Hand-over note: servo motor for an arm joint

I visited a company that builds joint modules for a large robot manufacturer. It needs a brushless joint servo motor with a holding brake and an absolute encoder, to drive the module's reducer. Volume is 10,000 a year. Its own customer reopens prices every year, so it wants 230 euros delivered in year one and 3% less in each of the next two.

**Rating:** 750 W and 2.4 N m at 3,000 rpm, continuous; 7.1 N m peak; top speed 4,500 rpm. The amplifier gives three phases from a 200 V supply. The shaft end takes 390 N radially at its middle and 150 N pushing in.

**Mounting, fixed by the module:** 80 mm square flange; pilot 70 h7, 3 mm high; M5 screws on a 90 mm circle; shaft 16 h6, its tip 35 mm from the mounting face, with a 5 mm keyway and an M5 end thread. Run-outs to IEC 60072-1.

**Room, cables apart:** 180 mm behind the mounting face, within the 80 mm square, except that the cable entry may reach 60 mm from the shaft axis. Mass 3.7 kg at most.

**Brake:** holds 2.4 N m without power, and releases hot on 24 V less 10%.

**Encoder:** at least 100,000 counts a turn, with turns remembered through a power cut. Serial link, 5 V.

**Cables:** their 7.5 mm power cable and 6.5 mm encoder cable, with plugs. The power cable must stand a 100 N pull.

**Surroundings:** inside the arm, air to 40 C, reducer grease at the shaft. IP65 up to the plugs. The arm carries heat away like a painted aluminium plate, 300 x 300 x 12 mm.

**Service:** brake and encoder must be changeable with the rotor left in place.

We have press, machining, moulding and assembly shops, and regular suppliers of castings, forgings, extrusions, powder metal, rubber, springs, sheet work, printed parts, electronics and coatings.

**Design reasoning**

**1. What the joint asks of the motor**

- Power: 2.4 N m x 314 rad/s = 754 W.
- The 390 N acts 17.5 mm in front of the mounting face. The bearing centres lie 10 and 118.5 mm behind it, so the front bearing carries 390 x 136 / 108.5 = 489 N and the rear one 99 N.
- At the shaft's 16 mm shoulder, bending gives 390 N x 14.5 mm, or 14 MPa; peak torque adds 9 MPa of shear. Tripled for notches, the combined 21 MPa is 63; C45 endures about 250, so the given shaft end is ample. Its seal track is induction-hardened.

**2. Everything in one 80 mm tube**

From the front come flange and bearing, stator and rotor, connection board, brake, rear bearing and encoder. The brake could sit behind the rear shield, but it is 26 mm long: the encoder's stub would stand that much further from its bearing, and the brake would need a sealed case of its own. In front of the shield the housing covers it.

The housing is an extruded 6063 tube, 117 mm long. A die-cast cup with its flange in one would save a joint, but 1 degree of draft over that length takes 2 mm a side, to be cut away again. At 10,000 a year we use 1.2 km of profile, which pays for the die. Flange and shield are short, ribbed A380 die castings. The three aluminium parts weigh about 0.62 kg; in cast iron they would add 1 kg and break the mass limit.

**3. Torque from a 47.6 mm stack**

At the 42 mm bore, 2.4 N m needs a shear of 2.4 / (2 x pi x 0.021² x 0.0476) = 18 kPa, and the peak 54 kPa. Surface neodymium magnets can give that. Eight poles face twelve teeth, each with one coil, which keeps the end turns short.

Winding through the bore would need a needle lane about 3 mm wide, in slots that average 8.4 mm. So the core is split: a star of teeth takes finished coils from outside, and a yoke ring closes over them. Bobbins are wound on a plain spindle, which serves the price. The cost is a 0.5 mm iron bridge between teeth, which leaks some flux.

Each coil has 47 turns of 0.8 mm wire, or 8 A/mm² at 4 A. I estimate 67 V a phase at 3,000 rpm; at 4,500 rpm that is 67 x 1.5 x 1.73 = 174 V between phases. That leaves 26 V of the 200 V supply for the winding's drops, which must still be worked out. Copper loss is 3 x 4² x 0.84 ohm = 40 W cold and about 50 W hot. Filled epoxy leads it to the housing.

The magnets sit in two rows, offset by 7.5 degrees. Cogging repeats every 15 degrees with 8 poles and 12 teeth, so its main wave cancels. At 4,500 rpm a 6.2 g magnet pulls outward with 25 N. Glue holds it, and a glass band backs the glue. Between band and bore 0.4 mm of air remains.

**4. Bearings in warm aluminium**

A 6004 in front locates the shaft. With the housing 60 K warmer, its 42 mm aluminium seat grows 0.023 mm more than the steel ring, so a screwed retainer clamps the ring. The ring stands 0.2 mm proud of its boss to be gripped.

The 6002 at the rear floats. An O-ring keeps it from creeping, and a wave spring presses it forward with 95 N/mm x 2 mm = 190 N. That exceeds the 150 N thrust by 40 N, or 0.42 mm of travel. Narrow bearings (0.12 mm each), four faces at 0.05 and 0.08 of heat growth can use it up; a shim must be added, or the balls may change flank. Both bearings are C3, as tight journals and a warm rotor use up clearance. The FKM shaft seal runs at 4.7 m/s at top speed.

**5. Holding without power**

Six springs of about 41 N press an armature on a friction disc, which bears on a fixed plate. Two faces at a mean radius of 23.5 mm, with friction of 0.30, hold 2 x 0.30 x 245 x 0.0235 = 3.5 N m. One face would hold 1.7 and miss the target.

The disc slides on a splined hub. Three 6.92 mm spacers set the gap: 3.8 armature + 3 disc + 0.12. They also take the armature's torque. The body is sintered from carbon-free iron, which saves cutting 12 cm³ out of the coil groove.

Armature and body have 33 mm bores, which pass over the 32 mm bearing, as does the disc's spline. The brake therefore comes off with the shield while the rotor stays.

**6. Position and leads**

The encoder is bought: 17 bits give 131,072 counts, sent serially at 5 V, and a battery in the robot's controller, fed in through the encoder cable, keeps the turn count. Developing our own would not pay at this volume. It has its own bearings and rides on an 8 mm stub, so rotor play does not reach its reading gap. A leaf spring stops its case from turning.

An upright gland on the housing would stand about 20 mm high, at the 60 mm limit before the cable bends. Instead the power cable lies flat under a moulded block, whose top is 53.3 mm from the axis. A steel saddle squeezes the jacket into a ribbed cradle. The cores run uncut through a window to plugs on board and brake coil; earth has its own screw. The encoder cable enters the rear cover through a clamping gland. Its cores have a loop, so the cover lifts off with the plug in place.

**7. How the pieces are made**

- Flange, shield: die-cast, then turned, drilled and tapped.
- Housing: sawn from profile, bored in one chucking, milled, tapped, anodised with seats, threads and earth land masked.
- Shaft: turned, milled, hardened, ground between centres.
- Laminations: stamped from 0.35 mm M270-35A with bonding varnish.
- Retainer, balance plates, armature, brake plate, saddle: stamped; both brake parts are ground.
- Brake body and hub: sintered. Friction disc: hot-pressed and faced. Spacers: turned. Springs: coiled.
- Bobbins, block, cradle, cover: injection-moulded PBT-GF30.
- Block gasket and grommet: moulded silicone. Cover gasket: die-cut sponge.
- Connection board: etched FR4, soldered to the coil pins.
- Bought: magnets, wire, brake coil, encoder, bearings, seals, plugs, gland, screws.

**8. Assembly and service**

1. Wind the bobbins, slide them onto the star, close the yoke and solder on the board.
2. Bond the stator into the housing and pot it.
3. Build and balance the rotor; fit hub, rear bearing and the front flange with its bearing.
4. Insert the rotor and tighten four M4 screws.
5. Lay gasket and cradle on the housing, drop the phase plug through the window and push it home from the rear.
6. Build the brake on the shield, centre its disc on a mandrel, slide the unit on and tighten four M4 screws.
7. Connect brake and earth; fit grommet, saddle and block.
8. Mount and align the encoder, plug it in and close the cover.

For service, take off cover and encoder, then the block, unplug the brake and pull the shield.

**9. Check against the brief**

| Target | Verdict |
|---|---|
| 2.4 N m continuous, 7.1 peak, 4,500 rpm | To be tested; winding estimated at 92 C at rated load, on the arm's plate in 40 C air; class F allows 155 |
| 390 N radial, 150 N axial | Met at rest: 489 N and 150 N on a bearing with about 5 kN static rating. With 190 N preload it lasts (9.4 / 0.62)³ million turns, 19,000 h at 3,000 rpm; the buyer must name the life he needs |
| Flange, pilot, shaft end | Met: 80 square, 70 h7 x 3, PCD 90, 16 h6 x 35, M5 |
| Run-outs | To be tested; toleranced at 0.02 shaft, 0.04 pilot and face |
| 180 mm length, 60 mm cable side | Met: 161 and 53.3 mm |
| 3.7 kg | Met: 3.3 kg |
| Brake 2.4 N m | Met: 3.5 N m at the specified friction |
| Release at 21.6 V, hot | To be tested; estimated pull 500 N against 254 N of springs |
| 100,000 counts, turns kept | Counts met: 131,072; turns kept only if the controller supplies the 3.6 V battery, which the buyer must confirm |
| Their cables; 100 N pull | Cables met: grommet for 7.5, gland for 6.5 mm; pull to be tested |
| IP65 up to the plugs, reducer grease | To be tested |
| Brake and encoder service | Met: 33 mm bores pass the 32 mm bearing |
| 230 euros, then 223 and 216 | Not costed, due before release; served by profile, castings, powder iron, spindle winding and bought encoder |

Weak spots still open:

- If friction falls to 0.21, the brake holds only 2.4 N m; below that it needs stronger springs.
- Spline and spacer slots leave about 0.9 degrees of play at the shaft when braked; ask the buyer if that will do.
- The winding has no temperature sensor; whether the amplifier's overload trip and the encoder's alarm act in time at peak torque must be worked out, or a thermistor added.
- Only 0.7 mm separates retainer and potted end turns; sum the tolerances.
- Bearing seats have no steel liners; add them if tests show wear.

design.py (build123d, millimetres) builds the pieces and their assembly, and ends with product, the parts list, where each made piece names the folder of its shop programs. Its other words: bodies: what moves as one, the first standing still; joins: how the copies of a body hold; joints: a tree, each at 0 in the pose drawn; after: joints that move first; stops: copies that meet at the end of a range; springs: their two ends; cables: drawn only; order: each copy with the way it comes from, and how far; show: about six seconds of the product at work; stands: false if it is held, hung or bolted down; mounted: what a wall, door or bench holds; part_of: the larger machine; in_place: wound, tied or threaded where it sits; yearly: how many are made in a year; spec: the ratings, loads, sizes and flows of such a product; drives: what moves each axis; tolerances: datums, sizes and fits that matter, by piece. Part 1 of 3:

FILE: design.py
"""Robot joint servo motor, 80 mm frame, 750 W, with holding brake and absolute encoder."""
import math

from build123d import *


# Pieces are built along z, which runs rearward, with y up. A size that ends in _AT is a distance behind the mounting face.
SIDE = 80
AXIS_HEIGHT = SIDE / 2
EDGE = 0.4
SLIP = 0.04
TIGHT = 0.02
BOND = 0.06
RELIEF_L, RELIEF_DEPTH = 1.6, 0.25

# Front flange: pilot 70 h7 and holes for M5 on a 90 circle
FLANGE_T, FLANGE_CORNER_D, FLANGE_DRAFT = 8, 100, 1.5
PILOT_D, PILOT_H, PILOT_RELIEF_L, PILOT_RELIEF_DEPTH = 70, 3, 0.9, 0.15
MOUNT_PCD, MOUNT_HOLE_D, MOUNT_SINK_D = 90, 6, 6.4
TIE_X, TIE_Y = 22, 36
NOTCH_W, NOTCH_DEPTH, CORE_DRAFT = 9.5, 5.4, 3
M3_CLEAR, M4_CLEAR, M3_SINK_D = 3.4, 4.5, 2.24 * 3
SPIGOT_L, SPIGOT_BORE = 7, 67.5
ORING_BORE, ORING_CORD, GROOVE_FROM, GROOVE_W, GROOVE_ROOT_D = 72, 1.5, 1.5, 2, 72.7
FRONT_BOSS_D, SCREW_BOSS_D, BOSS_DRAFT = 50, 6.5, 2
FLANGE_RIBS, RIB_W, FLANGE_FLOOR_AT = 8, 2.4, 1.5
SEAL_BORE, SEAL_D, SEAL_W = 20, 32, 5
WEB_BORE, WEB_END, ABUTMENT_D = 30, 3.5, 37

# Bearings 6004 and 6002 (bore, inner ring, outside, width)
FRONT_BEARING, FRONT_BEARING_AT = (20, 27, 42, 12), 4
REAR_BEARING, REAR_BEARING_AT = (15, 20.4, 32, 9), 114
SHAFT_RING_T, SHAFT_RING_GROOVE_W, SHAFT_RING_DEPTH = 1.2, 1.3, 0.5  # DIN 471, 20 and 18
# The front bearing stands proud of its boss, so that the retainer clamps its outer ring
RETAINER_D, RETAINER_SIDE, RETAINER_BORE, RETAINER_T, RETAINER_PCD, RETAINER_NIP = 68, 52, 37, 2.5, 51, 0.2
RETAINER_THREAD_L, RETAINER_DRILL_L = 6.2, 7.2
# The rear bearing floats; an O-ring keeps it from creeping, and a crest-to-crest spring of 95 N/mm presses it forward with 190 N
CREEP_GROOVE_D = 34.5
WAVE_D, WAVE_BORE, WAVE_T, WAVE_TURNS, WAVES, WAVE_L, WAVE_FREE = 31.4, 26.4, 0.6, 3, 3.5, 3, 5

# Housing
HOUSING_END = 125
HOUSING_L = HOUSING_END - FLANGE_T
LOBE_R, FLUTE_R = 4, 9
SEAT_D, HOUSING_BORE = 75, 73.5
TIE_THREAD_L, TIE_DRILL_L = 10.5, 13
WINDOW_W, WINDOW_L, WINDOW_R, WINDOW_AT = 19, 9.4, 3, 113.2
EARTH_X, EARTH_AT = 12.9, 117.1
BLOCK_THREAD_L, BLOCK_DRILL_L = 4, 4.8  # blind, as they lie outside the gasket

# Stator: twelve teeth, a star of teeth inside a yoke ring
STACK_AT, SHEET, SHEETS = 28, 0.35, 136
STACK_L = SHEET * SHEETS
STACK_MIDDLE, STACK_END = STACK_AT + STACK_L / 2, STACK_AT + STACK_L
TEETH, FIRST_TOOTH = 12, 15
STATOR_BORE, BRIDGE, BRIDGE_W = 42, 0.5, 2.4
TOOTH_W, SHOE_R, SHOE_W, YOKE_R, TOOTH_TIP_R = 6, 22, 8.4, 33, 34
YOKE_MARK_D = 2

# Bobbin, slot liner and coil, about the middle of the stack
BOBBIN_WALL, BOBBIN_PLAY, BOBBIN_DRAFT = 0.9, 0.05, 0.6
BOBBIN_IN, BOBBIN_OUT = SHOE_R + BOBBIN_PLAY, YOKE_R - BOBBIN_PLAY
LINER_T, LINER_L, LINER_LAP, LINER_PLAY = 0.2, STACK_L + 4, 3, 0.03
TUBE_W, TUBE_L, BOBBIN_END_PLAY = TOOTH_W + 2 * BOBBIN_PLAY, LINER_L + 1.2, 0.2
CHEEK_IN_W, CHEEK_IN_L, CHEEK_L = 11.5, TUBE_L + 6, TUBE_L + 11.2
BOBBIN_WINDOW_L = STACK_L + 2 * BOBBIN_END_PLAY
POST_W, POST_FROM, POST_TO = 2.7, TUBE_L / 2 + 1, CHEEK_L / 2
PIN_RADII, PIN_D, PIN_L, PIN_DEPTH = (21.5, 33.4), 1, 6.3, 3
GATE_PAD_L, GATE_VESTIGE = POST_FROM - BOBBIN_WINDOW_L / 2, 0.6
PIN_FIT_D = PIN_D + TIGHT / 2  # the knurl's crests, 1.2 across, cut into the post
TURNS, WIRE_D = 47, 0.8
RESIN_AT = 19.2

# Connection board, with the keyed socket for the three phases
BOARD_AT, BOARD_T, BOARD_D, BOARD_BORE, BOARD_HOLE_D = STACK_END + 9.1, 1.6, 70, 39, 1.2
PHASE_Y, PHASE_PITCH, PHASE_TOWER, PHASE_TAIL = 32, 4.5, 3.4, 2.4
PHASE_SOCKET_W, PHASE_SOCKET_T, PHASE_SOCKET_L, PHASE_PLUG_L = 14.4, 5.2, 9.5, 7.5

# Rotor: eight crowned magnets in each of two offset rows
POLES, ROW_OFFSET = 8, 7.5
CORE_D, CORE_BORE, POLE_RIB_W, POLE_RIB_H = 34, 22, 1, 0.6
MAGNET_T, MAGNET_EDGE_T, MAGNET_W = 3.4, 1.35, 12
ROW_L = STACK_L / 2
BAND_T = 0.2
BALANCE_D, BALANCE_T, BALANCE_HOLE_D, BALANCE_PCD = 39, 2, 2.5, 30.5

# Shaft: end 16 h6 x 35 with a DIN 6885 keyway 5 x 3 and an M5 centre hole
SHAFT_D, SHAFT_TIP, SHAFT_FILLET = 16, 35, 0.8
KEYWAY_W, KEYWAY_UNDER, KEYWAY_DEPTH, KEYWAY_ANGLE = 5, 0.03, 3, -5
END_THREAD, END_SINK_D = 5, 6
KEYWAY_L, END_THREAD_L, END_DRILL_L = 25, 12, 15
COLLAR_D, HUB_SEAT_D, NECK_D, STUB_D = 25, 18, 12, 8
STUB_AT, SHAFT_END, STUB_FLAT, STUB_FLAT_AT = 130, 137, 0.7, 130.5
STUB_THREAD_L, STUB_DRILL_L, STUB_SINK_D = 7.5, 9.5, 4
KEY_W, KEY_L, KEY_DEPTH, TAB_DEPTH = 4, 8, 2.5, 1.5

# Spring-applied brake; its bores pass over the rear bearing, so that it comes off with the rear shield
HUB_L, HUB_COLLAR_D, HUB_COLLAR_L, HUB_KEYWAY_TO, HUB_CLEAR, HUB_RING_PLAY = 10, 26, 5, 10.8, 0.75, 0.05
BRAKE_AT, BRAKE_L, BRAKE_D, BRAKE_BORE, BRAKE_GAP = 99.5, 17, 72, REAR_BEARING[2] + 1, 0.12
SPLINES, SPLINE_ROOT_D, SPLINE_TIP_D, SPLINE_ROOT_W, SPLINE_TIP_W, SPLINE_ROOM = 20, BRAKE_BORE, 37, 3, 1.8, 0.3
COIL_GROOVE_IN_D, COIL_GROOVE_OUT_D, COIL_GROOVE_DEPTH, COIL_SUNK = 44, 56, 13, 0.5
BRAKE_PCD, SPACER_ANGLE = 63, 30
BRAKE_PILOT_D, BRAKE_PILOT_H = 38, BRAKE_AT + BRAKE_L - REAR_BEARING_AT
CHANNEL_W, CHANNEL_FLOOR, CHANNEL_R = 21, 28.5, 2
BRAKE_SOCKET_X, BRAKE_SOCKET_W, BRAKE_SOCKET_L, BRAKE_SOCKET_H, BRAKE_PLUG_H = 6, 4.4, 6, 6, 4
ARMATURE_T, SLOT_PLAY, PLATE_T, PLATE_BORE, DISC_T, DISC_D, DISC_DRAFT = 3.8, 0.15, 2.4, 38, 3, 56, 0.6
SPACER_D, SPACER_BORE, SPACER_EDGE, SPACER_L = 6, 3.2, 0.3, ARMATURE_T + DISC_T + BRAKE_GAP
SPRINGS, SPRING_D, SPRING_WIRE, SPRING_COILS, SPRING_L, SPRING_FREE, SPRING_POCKET_D = 6, 5, 0.9, 8, 12, 15.4, 5.3
ARMATURE_AT = BRAKE_AT - BRAKE_GAP - ARMATURE_T
DISC_AT = ARMATURE_AT - DISC_T
PLATE_AT = DISC_AT - PLATE_T
HUB_AT = ARMATURE_AT - HUB_CLEAR - HUB_L

# Rear shield, about the housing's end face
SHIELD_T, SHIELD_EDGE = 3, 0.3
SHIELD_END = HOUSING_END + SHIELD_T
BRAKE_SEAT = HOUSING_END - BRAKE_AT - BRAKE_L
REAR_BOSS_D, PASSAGE_D, SHIELD_RIB_H, ROOT_R = 40, 24, 6, 0.6
BRAKE_THREAD_L, BRAKE_DRILL_L, COVER_THREAD_L, COVER_DRILL_L = 9.5, 10.3, 6, 7.5

# Encoder, which rides on the shaft in bearings of its own and is held by a leaf spring, and its cover
ENCODER_D, ENCODER_H, ENCODER_LIFT, ENCODER_PCD, LEAF_T, LEAF_RISE = 36, 16, 3, 46, 0.3, 2
ENCODER_HUB_D, ENCODER_HUB_L, SOCKET_H, SOCKET_FROM, SOCKET_TO, SOCKET_DEPTH, BOARD_PLUG_L = 12, 9.6, 5, -15, -8, 5, 7
COVER_D, COVER_H, COVER_WALL, COVER_DRAFT, COVER_FLAT = 58, 33, 2, 3, 24
COVER_RIM_D, COVER_RIM_T, COVER_PCD, COVER_ANGLE, COVER_PAD_D = 74, 3.5, 66, 50, 6
COVER_GASKET_T, COVER_GASKET_ROOM, COVER_GASKET_BORE = 2, 1.35, 53
GLAND_THREAD, GLAND_THREAD_L, GLAND_H, GLAND_AF, GLAND_NUT_T, GLAND_HOLE_D, GLAND_Z = 10, 5, 11, 13, 2.5, 10.3, 23

# Cable block, about the point between its screws on the housing's top face
BLOCK_AT, BLOCK_FRONT, BLOCK_REAR = 109.5, -13.5, 15.5
BLOCK_W, BLOCK_TOP, BLOCK_SHOULDER, BLOCK_BEVEL, BLOCK_WALL, BLOCK_DRAFT = 36, 13.3, 7, 3, 1.8, 2
BLOCK_SCREW_X, RECESS_W, RECESS_FLOOR = 14.3, 6, 2.8
BLOCK_GAP, BLOCK_GASKET_T = 0.8, 1
BLOCK_FOOT_D, POCKET_W, POCKET_L, POCKET_WALL, GROMMET_SQUEEZE, GROMMET_L = 5.2, 11.6, 3, 1, 0.3, 1.8
POWER_CABLE_D, POWER_CABLE_Z, ENCODER_CABLE_D, SLEEVE_D = 7.5, 5.5, 6.5, 7.6
CABLE_GRIP = 0.15
# A steel saddle stops on the housing and squeezes the power cable's jacket into a ribbed cradle
SADDLE_T, SADDLE_W, SADDLE_Y, SADDLE_SCREW_X, SADDLE_GRIP_D, SADDLE_CROWN_R, SADDLE_FOOT_R = 0.8, 6.2, -4.3, 8, 6.8, 3, 0.5
CRADLE_H, CRADLE_WALL, CRADLE_PLAY, CRADLE_SKIRT, CRADLE_RIB, CRADLE_POST_W = 3.5, 0.9, 0.1, 3.1, 0.3, 3
LUG_T, LUG_ANGLE, LUG_REACH = 0.8, 150, 7
SPRING_WASHER_T = 0.9
PLUG_L, PLUG_PITCH = 24, 4.2
LEAD_D, BRAKE_WIRE_D, ENCODER_CORES_D = 1.7, 1.2, 2.4

UP = (Align.CENTER, Align.CENTER, Align.MIN)
DOWN = (Align.CENTER, Align.CENTER, Align.MAX)


def tan(degrees):
    return math.tan(math.radians(degrees))


def polar(r, degrees):
    return r * math.cos(math.radians(degrees)), r * math.sin(math.radians(degrees))


def turn(point, degrees):
    c, s = polar(1, degrees)
    return point[0] * c - point[1] * s, point[0] * s + point[1] * c


def ring_of(pcd, count, first=0):
    return [polar(pcd / 2, first + k * 360 / count) for k in range(count)]


def mirrored(half):
    """A closed outline from its right half."""
    return half + [(-x, y) for x, y in reversed(half) if x]


TIE_POINTS = [turn((-TIE_X, TIE_Y), 90 * k) for k in range(4)]
MOUNT_POINTS = ring_of(MOUNT_PCD, 4, 45)
TOOTH_ANGLES = [FIRST_TOOTH + k * 360 / TEETH for k in range(TEETH)]
PIN_POINTS = [polar(r, a) for a in TOOTH_ANGLES for r in PIN_RADII]
PHASE_POINTS = [(k * PHASE_PITCH, PHASE_Y) for k in (1, 0, -1)]
RETAINER_POINTS = ring_of(RETAINER_PCD, 4, 45)
SPRING_POINTS = ring_of(BRAKE_PCD, SPRINGS)
SPACER_POINTS = ring_of(BRAKE_PCD, 3, SPACER_ANGLE)
COVER_POINTS = [p for side in (1, -1) for p in ring_of(COVER_PCD, 2, side * COVER_ANGLE)]
ENCODER_POINTS = ring_of(ENCODER_PCD, 2)
BLOCK_POINTS = [(-BLOCK_SCREW_X, 0), (BLOCK_SCREW_X, 0)]
SADDLE_POINTS = [(-SADDLE_SCREW_X, 0), (SADDLE_SCREW_X, 0)]
SPIGOT_D, SPIGOT_LANDS = SEAT_D - SLIP, (GROOVE_FROM / 2, SPIGOT_L - 2)


# ---------------------------------------------------------------- sketches that several pieces share

def section(points, plane=Plane.XZ):
    with BuildSketch(plane) as sketch:
        with BuildLine():
            Polyline(*points, close=True)
        make_face()
    return sketch.sketch


def annulus(outside, bore, z=0):
    with BuildSketch(Plane.XY.offset(z)) as sketch:
        Circle(outside / 2)
        Circle(bore / 2, mode=Mode.SUBTRACT)
    return sketch.sketch


def body_outline():
    """Four flats, with a lobe round each tie screw and a flute behind each mounting hole."""
    flute = (TIE_X + TIE_Y) / 2 + math.sqrt((LOBE_R + FLUTE_R) ** 2 / 2 - (TIE_Y - TIE_X) ** 2 / 4)
    share = LOBE_R / (LOBE_R + FLUTE_R)
    low = (TIE_Y + (flute - TIE_Y) * share, TIE_X + (flute - TIE_X) * share)
    corner = [(SIDE / 2, -TIE_X), (SIDE / 2, TIE_X), low, low[::-1], (TIE_X, SIDE / 2)]
    with BuildSketch() as sketch:
        with BuildLine():
            for k in range(4):
                a, b, c, d, e = (turn(p, 90 * k) for p in corner)
                Line(a, b)
                RadiusArc(b, c, -LOBE_R)
                RadiusArc(c, d, FLUTE_R)
                RadiusArc(d, e, -LOBE_R)
        make_face()
    return sketch.sketch


def spigot_outside(face, way):
    """The spigot that centres an end piece in the housing, from its shoulder to its tip, with the O-ring's groove."""
    r, root = SPIGOT_D / 2, GROOVE_ROOT_D / 2
    steps = [(r, 0), (r, GROOVE_FROM), (root, GROOVE_FROM), (root, GROOVE_FROM + GROOVE_W), (r, GROOVE_FROM + GROOVE_W), (r, SPIGOT_L - 1), (r - EDGE, SPIGOT_L)]
    return [(x, face + way * z) for x, z in steps]


def relief(d, z, way, depth=1):
    """An undercut at the shoulder z of a seat that lies on that side of it, listed toward the shoulder; a depth of -1 for a bore."""
    return [(d / 2, z + way * RELIEF_L), (d / 2 - depth * RELIEF_DEPTH, z + way * RELIEF_L / 2), (d / 2 - depth * RELIEF_DEPTH, z)]


def spline_outline(room=0):
    """The disc's teeth stand further out than the hub's by the room, so that tips and roots are clear and the flanks centre it."""
    tooth = [(SPLINE_ROOT_D / 2 + room, SPLINE_ROOT_W / 2), (SPLINE_TIP_D / 2 + room, SPLINE_TIP_W / 2)]
    tooth = [(math.sqrt(r * r - w * w), w) for r, w in tooth]
    tooth = [(x, -y) for x, y in tooth] + tooth[::-1]
    with BuildSketch() as sketch:
        Polygon(*[turn(p, k * 360 / SPLINES) for k in range(SPLINES) for p in tooth], align=None)
        fillet(sketch.vertices(), 0.3)
    return sketch.sketch


def rounded_hexagon(width, length, crown, radius, x):
    """A bobbin's outline across its tooth; the crowned ends give it draft."""
    with BuildSketch(Plane.YZ.offset(x)) as sketch:
        Polygon(*mirrored([(0, -length / 2), (width / 2, crown - length / 2), (width / 2, length / 2 - crown), (0, length / 2)]), align=None)
        fillet([v for v in sketch.vertices() if abs(v.X) > 0.1], radius)
    return sketch.sketch


# ---------------------------------------------------------------- flange, housing, rear shield

FRONT_SEAT_END = FRONT_BEARING_AT + FRONT_BEARING[3]
FRONT_BOSS_END = FRONT_SEAT_END - RETAINER_NIP
FLANGE_SEAL_BORE = [(SEAL_D / 2 + EDGE / 2, -PILOT_H), (SEAL_D / 2, EDGE - PILOT_H), (SEAL_D / 2, SEAL_W - PILOT_H), (WEB_BORE / 2, SEAL_W - PILOT_H)]
FLANGE_BEARING_BORE = [(FRONT_BEARING[2] / 2 + EDGE, FRONT_BOSS_END), (FRONT_BEARING[2] / 2, FRONT_BOSS_END - 1), (FRONT_BEARING[2] / 2, FRONT_BEARING_AT),
                       (ABUTMENT_D / 2, FRONT_BEARING_AT), (ABUTMENT_D / 2, WEB_END), (WEB_BORE / 2, WEB_END)]
FLANGE_PILOT = [(PILOT_D / 2 - EDGE, -PILOT_H), (PILOT_D / 2, EDGE - PILOT_H), (PILOT_D / 2, -PILOT_RELIEF_L),
                (PILOT_D / 2 - PILOT_RELIEF_DEPTH, -PILOT_RELIEF_L / 2), (PILOT_D / 2 - PILOT_RELIEF_DEPTH, 0)]


def flange_outline():
    with BuildSketch(Plane.XY.offset(FLANGE_T)) as sketch:
        Rectangle(SIDE, SIDE)
        Circle(FLANGE_CORNER_D / 2, mode=Mode.INTERSECT)
    return sketch.sketch


def flange_notches():
    """The floors of the four open notches that sink the tie screws."""
    with BuildSketch(Plane.XY.offset(NOTCH_DEPTH)) as sketch:
        for k in range(4):
            with Locations(turn((-TIE_X, TIE_Y + NOTCH_W / 2), 90 * k)):
                SlotCenterToCenter(NOTCH_W, NOTCH_W - 2 * NOTCH_DEPTH * tan(CORE_DRAFT), rotation=90 * k + 90)
    return sketch.sketch


def flange_recess(stock=0):
    """The cored ring between bearing boss and spigot, as a half section."""
    boss, rim, top = FRONT_BOSS_D / 2, SPIGOT_BORE / 2, FRONT_BOSS_END + stock
    with BuildSketch(Plane.XZ) as sketch:
        Polygon((boss + (FRONT_BOSS_END - FLANGE_T) * tan(BOSS_DRAFT), FLANGE_T), (rim - SPIGOT_L * tan(CORE_DRAFT), FLANGE_T),
                (rim + (top - FLANGE_T - SPIGOT_L) * tan(CORE_DRAFT), top), (boss - stock * tan(BOSS_DRAFT), top), align=None)
        fillet(sketch.vertices().sort_by(Axis.Y)[:2], 0.8)
    return sketch.sketch


def flange_pockets():
    """The mouths of the pockets between the ribs."""
    with BuildSketch(Plane.XY.offset(FLANGE_T + 1)) as sketch:
        Circle(SPIGOT_BORE / 2 - 1.2)
        Circle(FRONT_BOSS_D / 2 + 1.3, mode=Mode.SUBTRACT)
        with PolarLocations(SPIGOT_BORE / 2, FLANGE_RIBS):
            Rectangle(SPIGOT_BORE / 2, RIB_W, mode=Mode.SUBTRACT)
        fillet(sketch.vertices(), 2)
    return sketch.sketch


def retainer_bosses(stock=0):
    """Four of the ribs swell into bosses for the retainer's screws."""
    height = FRONT_BOSS_END - FLANGE_FLOOR_AT
    with BuildPart() as bosses:
        with Locations(*[(*p, FLANGE_FLOOR_AT) for p in RETAINER_POINTS]):
            Cone(SCREW_BOSS_D / 2 + height * tan(BOSS_DRAFT), SCREW_BOSS_D / 2 - stock * tan(BOSS_DRAFT), height + stock, align=UP)
    return bosses.part


def make_front_flange():
    with BuildPart() as part:
        extrude(flange_outline(), -FLANGE_T, taper=FLANGE_DRAFT)
        chamfer(part.faces().sort_by(Axis.Z)[0].edges().filter_by(GeomType.LINE, reverse=True), EDGE)
        extrude(flange_notches(), -NOTCH_DEPTH - 1, taper=-CORE_DRAFT, mode=Mode.SUBTRACT)
        revolve(section([(0, -PILOT_H), *FLANGE_PILOT, (0, 0)]), Axis.Z)
        # Spigot, bearing boss, ribs and bores
        revolve(section([(0, FLANGE_T), *spigot_outside(FLANGE_T, 1), (SPIGOT_BORE / 2 - 1, FLANGE_T + SPIGOT_L), (SPIGOT_BORE / 2 - 1, FRONT_BOSS_END), (0, FRONT_BOSS_END)]), Axis.Z)
        revolve(flange_recess(), Axis.Z, mode=Mode.SUBTRACT)
        extrude(flange_pockets(), FLANGE_FLOOR_AT - FLANGE_T - 1, taper=CORE_DRAFT, mode=Mode.SUBTRACT)
        fillet([e for e in part.edges() if abs(e.center().Z - FLANGE_FLOOR_AT) < 0.01], 1)
        revolve(section([(0, -PILOT_H), *FLANGE_SEAL_BORE, *FLANGE_BEARING_BORE[::-1], (0, FRONT_BOSS_END)]), Axis.Z, mode=Mode.SUBTRACT)
        add(retainer_bosses())
        with Locations(*[(*p, FRONT_BOSS_END) for p in RETAINER_POINTS]):
            Cylinder(3 / 2, RETAINER_THREAD_L, align=DOWN, mode=Mode.SUBTRACT)
            Cylinder(2.5 / 2, RETAINER_DRILL_L, align=DOWN, mode=Mode.SUBTRACT)
        with Locations(Plane.XY.reverse()):
            with Locations(*MOUNT_POINTS):
                CounterSinkHole(MOUNT_HOLE_D / 2, MOUNT_SINK_D / 2, counter_sink_angle=90)
        with Locations(*TIE_POINTS):
            Hole(M4_CLEAR / 2)
    return part.part


def retainer_outline():
    with BuildSketch() as sketch:
        Rectangle(RETAINER_SIDE, RETAINER_SIDE)
        Circle(RETAINER_D / 2, mode=Mode.INTERSECT)
        fillet(sketch.vertices(), 4)
    return sketch.sketch


def make_bearing_retainer():
    with BuildPart() as part:
        extrude(retainer_outline(), RETAINER_T)
        Hole(RETAINER_BORE / 2)
        with Locations(*[(*p, RETAINER_T) for p in RETAINER_POINTS]):
            CounterSinkHole(M3_CLEAR / 2, M3_SINK_D / 2, counter_sink_angle=90)
    return part.part


STATOR_STOP = STACK_END - FLANGE_T
HOUSING_INSIDE = [(SEAT_D / 2 + EDGE, 0), (SEAT_D / 2, 1), *relief(SEAT_D, STATOR_STOP, -1, -1), (HOUSING_BORE / 2, STATOR_STOP), (HOUSING_BORE / 2, HOUSING_L - SPIGOT_L - 2.5),
                  (SEAT_D / 2, HOUSING_L - SPIGOT_L - 0.5), (SEAT_D / 2, HOUSING_L - 1), (SEAT_D / 2 + EDGE, HOUSING_L)]
BLOCK_HOLES, EARTH_HOLE = [(-x, BLOCK_AT - FLANGE_T) for x, _ in BLOCK_POINTS], (-EARTH_X, EARTH_AT - FLANGE_T)
SADDLE_HOLES = [(-x, BLOCK_AT + SADDLE_Y - FLANGE_T) for x, _ in SADDLE_POINTS]


def make_housing():
    with BuildPart() as part:
        extrude(body_outline(), HOUSING_L)
        chamfer(part.edges().filter_by(Plane.XY), EDGE)
        # Seats for both spigots and the stator, tapped holes and the leads' window
        revolve(section([(0, 0), *HOUSING_INSIDE, (0, HOUSING_L)]), Axis.Z, mode=Mode.SUBTRACT)
        for z, align in ((0, UP), (HOUSING_L, DOWN)):
            with Locations(*[(x, y, z) for x, y in TIE_POINTS]):
                Cylinder(4 / 2, TIE_THREAD_L, align=align, mode=Mode.SUBTRACT)
                Cylinder(3.3 / 2, TIE_DRILL_L, align=align, mode=Mode.SUBTRACT)
        with BuildSketch(Plane.XZ.offset(-SIDE / 2)):
            with Locations((0, WINDOW_AT - FLANGE_T)):
                RectangleRounded(WINDOW_W, WINDOW_L, WINDOW_R)
            with Locations(EARTH_HOLE, *SADDLE_HOLES):
                Circle(3 / 2)
        extrude(amount=SIDE / 8, mode=Mode.SUBTRACT)
        with Locations(*[Plane((x, SIDE / 2, z), z_dir=(0, 1, 0)) for x, z in BLOCK_HOLES]):
            Hole(3 / 2, BLOCK_THREAD_L)
            Hole(2.5 / 2, BLOCK_DRILL_L)
    return part.part


WAVE_SEAT = REAR_BEARING_AT + REAR_BEARING[3] + WAVE_L - HOUSING_END
CREEP_RING_AT = REAR_BEARING_AT + REAR_BEARING[3] / 2
SHIELD_BORE = [(REAR_BEARING[2] / 2 + EDGE, -BRAKE_SEAT - BRAKE_PILOT_H), (REAR_BEARING[2] / 2, 1 - BRAKE_SEAT - BRAKE_PILOT_H), (REAR_BEARING[2] / 2, WAVE_SEAT),
               (PASSAGE_D / 2, WAVE_SEAT), (PASSAGE_D / 2, SHIELD_T - EDGE), (PASSAGE_D / 2 + EDGE, SHIELD_T)]
SHIELD_PILOT = [((BRAKE_PILOT_D - SLIP) / 2 - 0.3, -BRAKE_SEAT - BRAKE_PILOT_H), ((BRAKE_PILOT_D - SLIP) / 2, 0.3 - BRAKE_SEAT - BRAKE_PILOT_H), ((BRAKE_PILOT_D - SLIP) / 2, -BRAKE_SEAT)]
SHIELD_BOSSES = [(SPACER_POINTS, BRAKE_SEAT), (COVER_POINTS, SPIGOT_L - 0.5), (ENCODER_POINTS, SHIELD_RIB_H + 0.5)]
SHIELD_RIM_INSIDE = [(SPIGOT_BORE / 2, -SPIGOT_L), (SPIGOT_BORE / 2 - SPIGOT_L * tan(CORE_DRAFT), 0)]


def shield_ribs():
    """Ribs from the bearing boss through each brake boss and each encoder boss to the spigot."""
    with BuildSketch() as sketch:
        for count, first in ((3, SPACER_ANGLE), (2, 0)):
            with PolarLocations((REAR_BOSS_D + SPIGOT_BORE) / 4, count, first):
                Rectangle((SPIGOT_BORE - REAR_BOSS_D) / 2 + 2, RIB_W + 2 * SHIELD_RIB_H * tan(CORE_DRAFT))
    return sketch.sketch


def shield_roots(part):
    """Where boss, ribs and spigot meet the plate, inside the spigot."""
    return [e for e in part.edges() if all(abs((e @ t).Z) < 0.01 and math.hypot((e @ t).X, (e @ t).Y) < SPIGOT_BORE / 2 for t in (0, 0.5, 1))]


def make_rear_shield():
    with BuildPart() as part:
        extrude(body_outline(), SHIELD_T, taper=FLANGE_DRAFT)
        chamfer(part.faces().sort_by(Axis.Z)[-1].edges(), SHIELD_EDGE)
        # Everything but the plate's rim
        revolve(section([*spigot_outside(0, -1), *SHIELD_RIM_INSIDE]), Axis.Z)
        revolve(section([(0, 0), (0, -BRAKE_SEAT - BRAKE_PILOT_H), *SHIELD_PILOT, (REAR_BOSS_D / 2, -BRAKE_SEAT), (REAR_BOSS_D / 2 + BRAKE_SEAT * tan(BOSS_DRAFT), 0)]), Axis.Z)
        extrude(shield_ribs(), -SHIELD_RIB_H, taper=CORE_DRAFT)
        for points, height in SHIELD_BOSSES:
            with Locations(*points):
                Cone(SCREW_BOSS_D / 2, SCREW_BOSS_D / 2 + height * tan(CORE_DRAFT), height, align=DOWN)
        fillet(shield_roots(part), ROOT_R)
        extrude(annulus(SEAT_D, GROOVE_ROOT_D, -GROOVE_FROM), -GROOVE_W, mode=Mode.SUBTRACT)
        revolve(section([(0, -BRAKE_SEAT - BRAKE_PILOT_H), *SHIELD_BORE, (0, SHIELD_T)]), Axis.Z, mode=Mode.SUBTRACT)
        with Locations((0, 0, CREEP_RING_AT - HOUSING_END)):
            Cylinder(CREEP_GROOVE_D / 2, GROOVE_W, mode=Mode.SUBTRACT)
        with Locations(*[(*p, -BRAKE_SEAT) for p in SPACER_POINTS]):
            Cylinder(3 / 2, BRAKE_THREAD_L, align=UP, mode=Mode.SUBTRACT)
            Cylinder(2.5 / 2, BRAKE_DRILL_L, align=UP, mode=Mode.SUBTRACT)
        with Locations((0, 0, SHIELD_T)):
            with Locations(*TIE_POINTS):
                Hole(M4_CLEAR / 2)
            with Locations(*ENCODER_POINTS):
                Hole(3 / 2)
            with Locations(*COVER_POINTS):
                Hole(3 / 2, COVER_THREAD_L)
                Hole(2.5 / 2, COVER_DRILL_L)
    return part.part


# ---------------------------------------------------------------- stator

def star_outline():
    bridge = turn((STATOR_BORE / 2 + BRIDGE, -BRIDGE_W / 2), 180 / TEETH)
    flank = [(TOOTH_TIP_R, TOOTH_W / 2), (SHOE_R, TOOTH_W / 2), (SHOE_R, SHOE_W / 2), bridge]
    tooth = [(x, -y) for x, y in flank[::-1]] + flank
    return [turn(p, a) for a in TOOTH_ANGLES for p in tooth]


def yoke_inside():
    w, r = (TOOTH_W + BOND) / 2, TOOTH_TIP_R + BOND / 2
    side = [(YOKE_R, -YOKE_R * tan(180 / TEETH)), (YOKE_R, -w), (r, -w), (r, w), (YOKE_R, w)]
    return [turn(p, a) for a in TOOTH_ANGLES for p in side]


def make_star_lamination():
    with BuildPart() as part:
        with BuildSketch():
            Polygon(*star_outline(), align=None)
            Circle(STATOR_BORE / 2, mode=Mode.SUBTRACT)
        extrude(amount=SHEET)
    return part.part


def make_yoke_lamination():
    with BuildPart() as part:
        with BuildSketch():
            Circle((SEAT_D - BOND) / 2)
            Polygon(*yoke_inside(), align=None, mode=Mode.SUBTRACT)
            # The groove that lines up the stack and clocks it in the bonding fixture
            with Locations(polar(SEAT_D / 2, FIRST_TOOTH)):
                Circle(YOKE_MARK_D / 2, mode=Mode.SUBTRACT)
        extrude(amount=SHEET)
    return part.part


LINER_IN = BOBBIN_IN + BOBBIN_WALL
COIL_IN, COIL_OUT, COIL_BORE_W = LINER_IN + LINER_T, BOBBIN_OUT - LINER_T, TUBE_W + 2 * LINER_T


def slot_flank(x, inset):
    """The point at x that lies so far from the middle of the slot, toward its tooth."""
    return x, x * tan(180 / TEETH) - inset / math.cos(math.pi / TEETH)


def coil_flank(x, inset=0):
    """The coil's free side. It leaves room for one layer of liner at the yoke, and for the lap at the bore."""
    share = (COIL_OUT - x) / (COIL_OUT - COIL_IN)
    return slot_flank(x, LINER_PLAY + LINER_T * (1 + 1.6 * share) + inset)


def bobbin_window():
    """The opening for the tooth, through the inner cheek."""
    with BuildSketch(Plane.YZ.offset(BOBBIN_IN)) as sketch:
        Rectangle(TUBE_W, BOBBIN_WINDOW_L)
    return sketch.sketch


def bobbin_cheek(x, width, length, radius):
    lean, back = width / 2 * tan(BOBBIN_DRAFT), x + BOBBIN_WALL
    with BuildPart() as cheek:
        with BuildSketch():
            Polygon((x, 0), (x + lean, -width / 2), (back - lean, -width / 2), (back, 0), (back - lean, width / 2), (x + lean, width / 2), align=None)
        extrude(amount=length / 2, both=True)
        extrude(rounded_hexagon(width + 0.1, length, 0.1, radius, 0), SIDE, mode=Mode.INTERSECT)
    return cheek.part


def make_bobbin():
    """An open frame: the inner cheek joins two saddles that carry the end turns, so the slots hold only copper and liner."""
    with BuildPart() as part:
        add(bobbin_cheek(BOBBIN_OUT - BOBBIN_WALL, TUBE_W, CHEEK_L, 1))
        extrude(rounded_hexagon(TUBE_W, TUBE_L, 0.1, 1, BOBBIN_IN + BOBBIN_WALL / 2), BOBBIN_OUT - BOBBIN_IN - BOBBIN_WALL)
        Box(SIDE, SIDE, BOBBIN_WINDOW_L, mode=Mode.SUBTRACT)
        add(bobbin_cheek(BOBBIN_IN, CHEEK_IN_W, CHEEK_IN_L, 3))
        extrude(bobbin_window(), 2 * BOBBIN_WALL, mode=Mode.SUBTRACT)
        with Locations(*[(r, 0, POST_TO) for r in PIN_RADII]):
            Box(POST_W, POST_W, POST_TO - POST_FROM, align=DOWN)
            Hole(PIN_D / 2, PIN_DEPTH)
        # The gate's pad ties the outer post to the saddle; its face stands 2 clear of the housing
        with Locations((PIN_RADII[1], 0, POST_FROM)):
            Box(POST_W, POST_W, GATE_PAD_L, align=DOWN)
    return part.part


def make_slot_liner():
    """It lines cheek, tooth and yoke, closes over the coil's side with a lap, and stands out of both ends of the stack."""
    lap = COIL_IN + LINER_LAP
    outside = [coil_flank(lap, -LINER_T), coil_flank(LINER_IN, -LINER_T), (LINER_IN, TUBE_W / 2), (BOBBIN_OUT, TUBE_W / 2), slot_flank(BOBBIN_OUT, LINER_PLAY), slot_flank(COIL_IN, LINER_PLAY)]
    inside = [coil_flank(lap), coil_flank(COIL_IN), (COIL_IN, COIL_BORE_W / 2), (COIL_OUT, COIL_BORE_W / 2), coil_flank(COIL_OUT), slot_flank(COIL_IN, LINER_PLAY + LINER_T)]
    with BuildPart() as part:
        extrude(section(outside + inside[::-1], Plane.XY), LINER_L / 2, both=True)
    return part.part


def make_bobbin_pin():
    with BuildPart() as part:
        Cylinder(PIN_FIT_D / 2, PIN_L, align=UP)
        chamfer(part.edges().filter_by(GeomType.CIRCLE), 0.2)
    return part.part


def coil_outside():
    with BuildPart() as part:
        for x in (COIL_IN, COIL_OUT):
            build = coil_flank(x)[1] - COIL_BORE_W / 2
            with BuildSketch(Plane.YZ.offset(x)):
                RectangleRounded(COIL_BORE_W + 2 * build, TUBE_L + 2 * build, build + 0.5)
        loft(ruled=True)
        # Each end of the wire rises to its pin and is wrapped round it
        for pin, x in zip(PIN_RADII, (COIL_IN + WIRE_D, COIL_OUT - 2 * WIRE_D)):
            with BuildSketch(Plane.XY.offset(POST_TO)):
                with Locations((pin, 0)):
                    Circle(PIN_D / 2 + WIRE_D)
                with Locations(((pin + x) / 2, 0)):
                    SlotCenterToCenter(abs(pin - x), WIRE_D)
            extrude(amount=WIRE_D)
            with Locations((x, 0, POST_TO)):
                Cylinder(WIRE_D / 2, POST_TO - TUBE_L / 2 - 1, align=DOWN)
    return part.part


def make_stator_coil():
    with BuildPart() as part:
        add(coil_outside())
        with BuildSketch(Plane.YZ):
            RectangleRounded(COIL_BORE_W, TUBE_L, 0.5)
        extrude(amount=YOKE_R, mode=Mode.SUBTRACT)
        # The end turns step in behind the outer cheeks
        with Locations((BOBBIN_OUT - BOBBIN_WALL, 0, 0)):
            Box(POST_W, TUBE_W, CHEEK_L, align=(Align.MIN, Align.CENTER, Align.CENTER), mode=Mode.SUBTRACT)
        with Locations(*[(r, 0, 0) for r in PIN_RADII]):
            Hole(PIN_FIT_D / 2)
    return part.part


def pole_room():
    """What a wound bobbin with its liners and pins keeps free of resin."""
    half = [(BOBBIN_IN, CHEEK_IN_W / 2), slot_flank(LINER_IN, LINER_PLAY), slot_flank(BOBBIN_OUT, LINER_PLAY)]
    with BuildPart() as room:
        add(coil_outside())
        extrude(section(half + [(x, -y) for x, y in half[::-1]], Plane.XY), LINER_L / 2, both=True)
        for x, depth, width, length in ((BOBBIN_IN, BOBBIN_WALL + 2 * LINER_T, CHEEK_IN_W, CHEEK_IN_L), (BOBBIN_OUT - BOBBIN_WALL, BOBBIN_WALL, TUBE_W, CHEEK_L)):
            with Locations((x, 0, 0)):
                Box(depth, width, length, align=(Align.MIN, Align.CENTER, Align.CENTER))
        with Locations(*[(r, 0, POST_FROM) for r in PIN_RADII]):
            Box(POST_W, POST_W, POST_TO - POST_FROM, align=UP)
            Cylinder(PIN_FIT_D / 2, 2 * PIN_L, align=UP)
        with Locations((PIN_RADII[1] + GATE_VESTIGE / 2, 0, POST_FROM)):
            Box(POST_W + GATE_VESTIGE, POST_W, GATE_PAD_L, align=DOWN)
    return room.part


def make_stator_resin():
    """Poured under vacuum round a mandrel, up to the board. It beds the end turns against the housing and fills the slots."""
    bore, front, rear = STATOR_BORE / 2, -STACK_L / 2, STACK_L / 2
    face, step, board = RESIN_AT - STACK_MIDDLE, POST_FROM - 0.6, BOARD_AT - STACK_MIDDLE
    with BuildPart() as part:
        revolve(section([(bore, face), (SEAT_D / 2, face), (SEAT_D / 2, front), (bore, front)]), Axis.Z)
        revolve(section([(bore, rear), (HOUSING_BORE / 2, rear), (HOUSING_BORE / 2, board), (BOARD_BORE / 2, board), (BOARD_BORE / 2, step), (bore, step)]), Axis.Z)
        with PolarLocations(bore + 2 * BRIDGE + 0.1, TEETH):
            Box(2 * BRIDGE, BRIDGE_W / 2, STACK_L)
        with PolarLocations(0, TEETH, FIRST_TOOTH):
            add(pole_room(), mode=Mode.SUBTRACT)
        with Locations(*[(*p, board) for p in PHASE_POINTS]):
            Cylinder(PIN_D / 2, PHASE_TAIL - BOARD_T, align=DOWN, mode=Mode.SUBTRACT)
    return part.part


def make_connection_board():
    with BuildPart() as part:
        extrude(annulus(BOARD_D, BOARD_BORE), BOARD_T)
        with Locations(*PIN_POINTS, *PHASE_POINTS):
            Hole(BOARD_HOLE_D / 2)
    return part.part


def phase_towers(play):
    """Three contact towers; two cut corners at one end key them."""
    with BuildSketch(Plane.XY.offset(PHASE_SOCKET_L)) as sketch:
        with GridLocations(PHASE_PITCH, 0, 3, 1):
            Rectangle(PHASE_TOWER + play, PHASE_TOWER + play)
        chamfer(sketch.vertices().group_by(Axis.X)[0], 0.8)
    return sketch.sketch


def make_phase_socket():
    side = PHASE_SOCKET_W / 2
    with BuildPart() as part:
        Box(PHASE_SOCKET_W, PHASE_SOCKET_T, PHASE_SOCKET_L, align=UP)
        extrude(phase_towers(0.2), 2.5 - PHASE_SOCKET_L, mode=Mode.SUBTRACT)
        # The ramp for the plug's latch, and the solder tails
        extrude(section([(side, 6.5), (side + 0.6, 6.5), (side + 0.6, 7), (side, 8.5)]), 1.5, both=True)
        with GridLocations(PHASE_PITCH, 0, 3, 1):
            Cylinder(PIN_D / 2, PHASE_TAIL, align=DOWN)
    return part.part


def make_phase_plug():
    """In the socket's coordinates. The latch lies at the end of the row, where the housing's bore leaves it room to lift."""
    side, back = PHASE_SOCKET_W / 2, PHASE_SOCKET_L + PHASE_PLUG_L
    latch = [(0, back), (side + 1.5, back), (side + 1.5, 4.8), (side + 0.7, 4.8), (side + 0.1, 6), (side + 0.1, 6.45), (side + 0.7, 6.45), (side + 0.7, back - 2), (0, back - 2)]
    with BuildPart() as part:
        extrude(phase_towers(0), 3 - PHASE_SOCKET_L)
        with Locations((0, 0, PHASE_SOCKET_L)):
            Box(PHASE_SOCKET_W - 1.4, PHASE_SOCKET_T - 0.6, PHASE_PLUG_L, align=UP)
        extrude(section(latch), 1.5, both=True)
    return part.part


# ---------------------------------------------------------------- rotor

def ring_groove(d, z):
    return [(d / 2, z), (d / 2 - SHAFT_RING_DEPTH, z), (d / 2 - SHAFT_RING_DEPTH, z + SHAFT_RING_GROOVE_W), (d / 2, z + SHAFT_RING_GROOVE_W)]


FRONT_JOURNAL_D, REAR_JOURNAL_D = FRONT_BEARING[0] + TIGHT / 2, REAR_BEARING[0] + TIGHT / 2
SEAL_TRACK_D, CORE_SEAT_D, HUB_FIT_D, STUB_FIT_D = SEAL_BORE - SLIP, CORE_BORE + 2 * TIGHT, HUB_SEAT_D - 1.5 * TIGHT, STUB_D - TIGHT / 2
COLLAR_END, CORE_SEAT_END = STACK_AT - BALANCE_T, STACK_END + BALANCE_T + 1
FRONT_RING_AT, HUB_RING_AT = FRONT_BEARING_AT - SHAFT_RING_GROOVE_W, HUB_AT + HUB_L + HUB_RING_PLAY
REAR_JOURNAL_END = REAR_BEARING_AT + REAR_BEARING[3]
SHAFT_FRONT = [(SHAFT_D / 2 - 0.5, -SHAFT_TIP), (SHAFT_D / 2, 0.5 - SHAFT_TIP), (SHAFT_D / 2, -PILOT_H), (SEAL_TRACK_D / 2 - 0.3, -PILOT_H), (SEAL_TRACK_D / 2, 0.6 - PILOT_H),
               (SEAL_TRACK_D / 2, FRONT_RING_AT), *ring_groove(FRONT_BEARING[0], FRONT_RING_AT)[1:3], (FRONT_JOURNAL_D / 2, FRONT_BEARING_AT),
               *relief(FRONT_JOURNAL_D, FRONT_SEAT_END, -1), (COLLAR_D / 2 - EDGE, FRONT_SEAT_END), (COLLAR_D / 2, FRONT_SEAT_END + EDGE)]
# From the collar back
SHAFT_REAR = [(COLLAR_D / 2, COLLAR_END), (CORE_SEAT_D / 2, COLLAR_END), (CORE_SEAT_D / 2, CORE_SEAT_END), (CORE_BORE / 2 - 0.2, CORE_SEAT_END + 1),
              (CORE_BORE / 2 - 0.2, HUB_AT), *relief(HUB_FIT_D, HUB_AT, 1)[::-1], (HUB_FIT_D / 2, HUB_RING_AT), *ring_groove(HUB_SEAT_D, HUB_RING_AT)[1:3],
              (HUB_SEAT_D / 2 - 0.1, HUB_RING_AT + SHAFT_RING_GROOVE_W), (HUB_SEAT_D / 2 - 0.1, REAR_BEARING_AT - 0.3), (HUB_SEAT_D / 2 - EDGE, REAR_BEARING_AT),
              *relief(REAR_JOURNAL_D, REAR_BEARING_AT, 1)[::-1], (REAR_JOURNAL_D / 2, REAR_JOURNAL_END), (REAR_JOURNAL_D / 2 - EDGE, REAR_JOURNAL_END + 1),
              (NECK_D / 2, REAR_JOURNAL_END + 1), (NECK_D / 2, STUB_AT), *relief(STUB_FIT_D, STUB_AT, 1)[::-1], (STUB_FIT_D / 2, SHAFT_END - EDGE), (STUB_D / 2 - EDGE, SHAFT_END)]
# Keyways: width, the floor's distance from the axis, and both ends
END_KEYWAY = (KEYWAY_W, SHAFT_D / 2 - KEYWAY_DEPTH, -SHAFT_TIP - KEYWAY_W, KEYWAY_L - SHAFT_TIP)
CORE_KEYWAY = (KEY_W, CORE_BORE / 2 - TAB_DEPTH, COLLAR_END + 0.2, HUB_AT + KEY_W / 2)
HUB_KEYWAY = (KEY_W, HUB_SEAT_D / 2 - KEY_DEPTH, HUB_AT + (HUB_L - KEY_L) / 2, HUB_AT + (HUB_L + KEY_L) / 2)


def make_shaft():
    with BuildPart() as part:
        revolve(section([(0, -SHAFT_TIP), *SHAFT_FRONT, *SHAFT_REAR, (0, SHAFT_END)]), Axis.Z)
        fillet(part.edges().filter_by(GeomType.CIRCLE).filter_by_position(Axis.Z, -PILOT_H, -PILOT_H).sort_by(SortBy.RADIUS)[0], SHAFT_FILLET)
        for width, floor, start, end in (END_KEYWAY, CORE_KEYWAY, HUB_KEYWAY):
            with BuildSketch(Plane.YZ.offset(floor)):
                with Locations((0, (start + end) / 2)):
                    SlotOverall(end - start, width, rotation=90)
            extrude(amount=COLLAR_D, mode=Mode.SUBTRACT)
        # The flat that clocks the encoder
        with Locations((STUB_D / 2 - STUB_FLAT, 0, STUB_FLAT_AT)):
            Box(STUB_D, STUB_D, SHAFT_END - STUB_AT, align=(Align.MIN, Align.CENTER, Align.MIN), mode=Mode.SUBTRACT)
        with Locations(Plane.XY.offset(-SHAFT_TIP).reverse()):
            CounterSinkHole(END_THREAD / 2, END_SINK_D / 2, END_THREAD_L, 60)
            Hole(4.2 / 2, END_DRILL_L)
        with Locations((0, 0, SHAFT_END)):
            CounterSinkHole(3 / 2, STUB_SINK_D / 2, STUB_THREAD_L, 60)
            Hole(2.5 / 2, STUB_DRILL_L)
    return part.part

def rotor_lamination_face():
    """Ribs part the magnets. The key tab stands half the rows' offset off a pole, so a stack that is turned over gives the second row."""
    with BuildSketch() as sketch:
        Circle(CORE_D / 2)
        with PolarLocations(CORE_D / 2, POLES, ROW_OFFSET / 2 + 180 / POLES):
            Rectangle(2 * POLE_RIB_H, POLE_RIB_W)
        Circle((CORE_SEAT_D + BOND) / 2, mode=Mode.SUBTRACT)
        with Locations((CORE_KEYWAY[1] + 0.2, 0)):
            Rectangle(2 * TAB_DEPTH, KEY_W - BOND, align=(Align.MIN, Align.CENTER))
    return sketch.sketch


def make_rotor_lamination():
    with BuildPart() as part:
        extrude(rotor_lamination_face(), SHEET)
    return part.part


def make_magnet():
    seat, crown = (CORE_D + BOND) / 2, CORE_D / 2 + MAGNET_T
    half = math.degrees(math.asin(MAGNET_W / CORE_D))
    with BuildPart() as part:
        with BuildSketch():
            with BuildLine():
                ThreePointArc(polar(seat, -half), (seat, 0), polar(seat, half))
                Line(polar(seat, half), polar(seat + MAGNET_EDGE_T, half))
                ThreePointArc(polar(seat + MAGNET_EDGE_T, half), (crown, 0), polar(seat + MAGNET_EDGE_T, -half))
                Line(polar(seat + MAGNET_EDGE_T, -half), polar(seat, -half))
            make_face()
        extrude(amount=ROW_L - 0.1)
    return part.part


def make_magnet_band():
    with BuildPart() as part:
        extrude(annulus(CORE_D + 2 * (MAGNET_T + BAND_T), CORE_D + 2 * MAGNET_T + TIGHT), STACK_L)
    return part.part


def make_balance_plate():
    with BuildPart() as part:
        extrude(annulus(BALANCE_D, CORE_BORE), BALANCE_T)
        chamfer(part.faces().sort_by(Axis.Z)[0].inner_wires()[0].edges(), EDGE)
        with PolarLocations(BALANCE_PCD / 2, POLES):
            Hole(BALANCE_HOLE_D / 2)
    return part.part


# ---------------------------------------------------------------- brake

def make_brake_hub():
    with BuildPart() as part:
        Cylinder(HUB_COLLAR_D / 2, HUB_COLLAR_L, align=UP)
        extrude(spline_outline().moved(Pos(0, 0, HUB_COLLAR_L)), HUB_L - HUB_COLLAR_L)
        Hole(HUB_SEAT_D / 2)
        chamfer([e for e in part.edges().filter_by(GeomType.CIRCLE) if abs(e.radius - HUB_SEAT_D / 2) < 0.01], EDGE)
        Box(HUB_KEYWAY_TO, KEY_W + SLIP, HUB_L, align=(Align.MIN, Align.CENTER, Align.MIN), mode=Mode.SUBTRACT)
    return part.part


def make_hub_key():
    with BuildPart() as part:
        with BuildSketch(Plane.YZ):
            SlotOverall(KEY_L - 0.1, KEY_W, rotation=90)
        extrude(amount=KEY_W)
    return part.part


def make_friction_disc(stock=0):
    """The stock on each face is turned off."""
    teeth, height = SPLINE_ROOT_D / 2 + SPLINE_ROOM, DISC_T + 2 * stock
    with BuildPart() as part:
        with Locations((0, 0, -stock)):
            Cone(DISC_D / 2, DISC_D / 2 - height * tan(DISC_DRAFT), height, align=UP)
            # Lead-in for the hub
            Cone(teeth + EDGE + stock, teeth - EDGE, 2 * EDGE + stock, align=UP, mode=Mode.SUBTRACT)
        extrude(spline_outline(SPLINE_ROOM).moved(Pos(0, 0, DISC_T + EDGE)), -DISC_T - 2 * EDGE, taper=-DISC_DRAFT, mode=Mode.SUBTRACT)
    return part.part


BRAKE_RECESS = [(BRAKE_PILOT_D / 2 + 0.3, BRAKE_L), (BRAKE_PILOT_D / 2, BRAKE_L - 0.3), (BRAKE_PILOT_D / 2, BRAKE_L - BRAKE_PILOT_H - 0.3), (BRAKE_BORE / 2, BRAKE_L - BRAKE_PILOT_H - 0.3)]
SPRING_POCKET_DEPTH = SPRING_L - BRAKE_GAP


def brake_outline(slots=False):
    """A channel at the top takes the phases' plug and leads, and the coil's socket. The armature's three open slots ride on the spacers, which take the braking torque."""
    with BuildSketch() as sketch:
        Circle(BRAKE_D / 2)
        with Locations((0, CHANNEL_FLOOR)):
            RectangleRounded(CHANNEL_W, CHANNEL_W, CHANNEL_R, align=(Align.CENTER, Align.MIN), mode=Mode.SUBTRACT)
        if slots:
            with PolarLocations(BRAKE_PCD / 2 + SPACER_D / 2 - SLOT_PLAY, 3, SPACER_ANGLE):
                SlotCenterToCenter(SPACER_D, SPACER_D + SLOT_PLAY, mode=Mode.SUBTRACT)
        fillet([v for v in sketch.vertices() if abs(v.Y) > 1 and math.hypot(v.X, v.Y) > BRAKE_D / 2 - 0.01], CHANNEL_R)
    return sketch.sketch


def coil_groove():
    """With the gap through which the coil's nose reaches the channel."""
    with BuildSketch() as sketch:
        Circle(COIL_GROOVE_OUT_D / 2)
        Rectangle(CHANNEL_W - 2 * CHANNEL_R, CHANNEL_FLOOR, align=(Align.CENTER, Align.MIN))
        Circle(COIL_GROOVE_IN_D / 2, mode=Mode.SUBTRACT)
    return sketch.sketch


def make_brake_body():
    with BuildPart() as part:
        revolve(section([(BRAKE_BORE / 2, 0), (BRAKE_D, 0), (BRAKE_D, BRAKE_L), *BRAKE_RECESS]), Axis.Z)
        extrude(brake_outline(), BRAKE_L, mode=Mode.INTERSECT)
        extrude(coil_groove(), COIL_GROOVE_DEPTH, mode=Mode.SUBTRACT)
        with Locations(*SPRING_POINTS):
            Cylinder(SPRING_POCKET_D / 2, SPRING_POCKET_DEPTH, align=UP, mode=Mode.SUBTRACT)
        with Locations(*SPACER_POINTS):
            Hole(M3_CLEAR / 2)
    return part.part


def make_brake_coil():
    length = COIL_GROOVE_DEPTH - COIL_SUNK
    with BuildPart() as part:
        extrude(annulus(COIL_GROOVE_OUT_D - 0.2, COIL_GROOVE_IN_D + 0.2), length)
        chamfer(part.edges().filter_by(GeomType.CIRCLE), 0.5)
        # The nose that carries the socket
        with Locations((BRAKE_SOCKET_X, CHANNEL_FLOOR, length)):
            Box(BRAKE_SOCKET_W, 3, BRAKE_SOCKET_L, align=(Align.CENTER, Align.MAX, Align.MAX))
    return part.part


def brake_plug_face(grip=0):
    with BuildSketch(Plane.XY.offset(BRAKE_SOCKET_H)) as sketch:
        Rectangle(BRAKE_SOCKET_W - 1.2 + grip, BRAKE_SOCKET_L - 1.2)
        chamfer(sketch.vertices().group_by(Axis.X)[0], 0.8)
    return sketch.sketch


def make_brake_socket():
    with BuildPart() as part:
        Box(BRAKE_SOCKET_W, BRAKE_SOCKET_L, BRAKE_SOCKET_H, align=UP)
        extrude(brake_plug_face(), 1.2 - BRAKE_SOCKET_H, mode=Mode.SUBTRACT)
    return part.part


def make_brake_plug():
    """In the socket's coordinates."""
    with BuildPart() as part:
        extrude(brake_plug_face(SLIP), 1.5 - BRAKE_SOCKET_H)
        with Locations((0, 0, BRAKE_SOCKET_H)):
            Box(BRAKE_SOCKET_W - 0.8, BRAKE_SOCKET_L - 0.6, BRAKE_PLUG_H, align=UP)
    return part.part


def make_armature():
    with BuildPart() as part:
        extrude(brake_outline(slots=True), ARMATURE_T)
        Hole(BRAKE_BORE / 2)
    return part.part


def make_brake_plate():
    with BuildPart() as part:
        extrude(brake_outline(), PLATE_T)
        Hole(PLATE_BORE / 2)
        with Locations(*SPACER_POINTS):
            Hole(M3_CLEAR / 2)
    return part.part


def make_brake_spacer():
    with BuildPart() as part:
        extrude(annulus(SPACER_D, SPACER_BORE), SPACER_L)
        chamfer(part.edges().filter_by(GeomType.CIRCLE).group_by(SortBy.RADIUS)[-1], SPACER_EDGE)
    return part.part


def make_brake_spring():
    with BuildPart() as part:
        extrude(annulus(SPRING_D, SPRING_D - 2 * SPRING_WIRE), SPRING_L)
    return part.part


# ---------------------------------------------------------------- encoder and cover

def encoder_balls(z, play=0):
    """The section of the encoder's two rows of balls."""
    with BuildSketch(Plane.XZ) as sketch:
        with Locations(*[(ENCODER_HUB_D / 2 + 0.6, z + rise) for rise in (1.5, 5)]):
            Circle(1 + play)
    return sketch.sketch


def make_encoder():
    r, bore, floor, top = ENCODER_D / 2, ENCODER_HUB_D / 2 + TIGHT, ENCODER_LIFT + 6.5, ENCODER_H - BOARD_T
    with BuildPart() as part:
        revolve(section([(bore, ENCODER_LIFT), (r, ENCODER_LIFT), (r, top), (r - 1.5, top), (r - 1.5, floor), (bore, floor)]), Axis.Z)
        revolve(encoder_balls(ENCODER_LIFT), Axis.Z)
        # Two pads for the leaf spring, and the lamp under the disc's tracks
        with Locations(*[(*p, LEAF_RISE) for p in ring_of(ENCODER_D - 7, 2, 90)]):
            Cylinder(2, ENCODER_LIFT - LEAF_RISE, align=UP)
        with Locations((0, 12.5, floor)):
            Cylinder(2.3, 0.5, align=UP)
    return part.part


def make_encoder_leaf():
    """It holds the case against turning and follows the shaft in every other way. Its feet have slots, for aligning the encoder with a phase."""
    knee, toe, under = ENCODER_D / 2 + 0.7, ENCODER_PCD / 2 + 3, LEAF_RISE - LEAF_T
    leg = [(knee - 3, under), (knee, under), (knee, 0), (toe, 0), (toe, LEAF_T), (knee + LEAF_T, LEAF_T), (knee + LEAF_T, LEAF_RISE), (knee - 3, LEAF_RISE)]
    with BuildPart() as part:
        extrude(annulus(ENCODER_D - 2, ENCODER_D - 12, under), LEAF_T)
        for side in (1, -1):
            extrude(section([(side * x, z) for x, z in leg]), 4.5, both=True)
        with BuildSketch():
            with Locations(*ENCODER_POINTS):
                SlotCenterToCenter(2, M3_CLEAR, rotation=90)
        extrude(amount=LEAF_T, mode=Mode.SUBTRACT)
    return part.part


def make_encoder_board():
    with BuildPart() as part:
        extrude(annulus(ENCODER_D, 7), -BOARD_T)
        # Reading head over the disc; chip and backup capacitor on top
        with Locations((0, 12.5, -BOARD_T)):
            Box(7, 5, 2.2, align=DOWN)
        with Locations((-10.5, 3)):
            Box(8, 8, 1.2, align=UP)
        with Locations((-11, -7)):
            Cylinder(3.4, 2, align=UP)
        # Keyed socket
        with Locations((0, SOCKET_TO, SOCKET_H / 2)):
            Box(13, SOCKET_TO - SOCKET_FROM, SOCKET_H, align=(Align.CENTER, Align.MAX, Align.CENTER))
        extrude(encoder_plug_face(SOCKET_TO, SOCKET_H / 2), SOCKET_DEPTH, mode=Mode.SUBTRACT)
    return part.part


def encoder_plug_face(y, z, grip=0):
    with BuildSketch(Plane((0, y, z), x_dir=(1, 0, 0), z_dir=(0, -1, 0))) as sketch:
        Rectangle(11 + grip, 3)
        with Locations((2.5, 1.5)):
            Rectangle(1.5, 1)
    return sketch.sketch


def make_encoder_board_plug():
    with BuildPart() as part:
        extrude(encoder_plug_face(BOARD_PLUG_L, 0, SLIP), BOARD_PLUG_L)
    return part.part
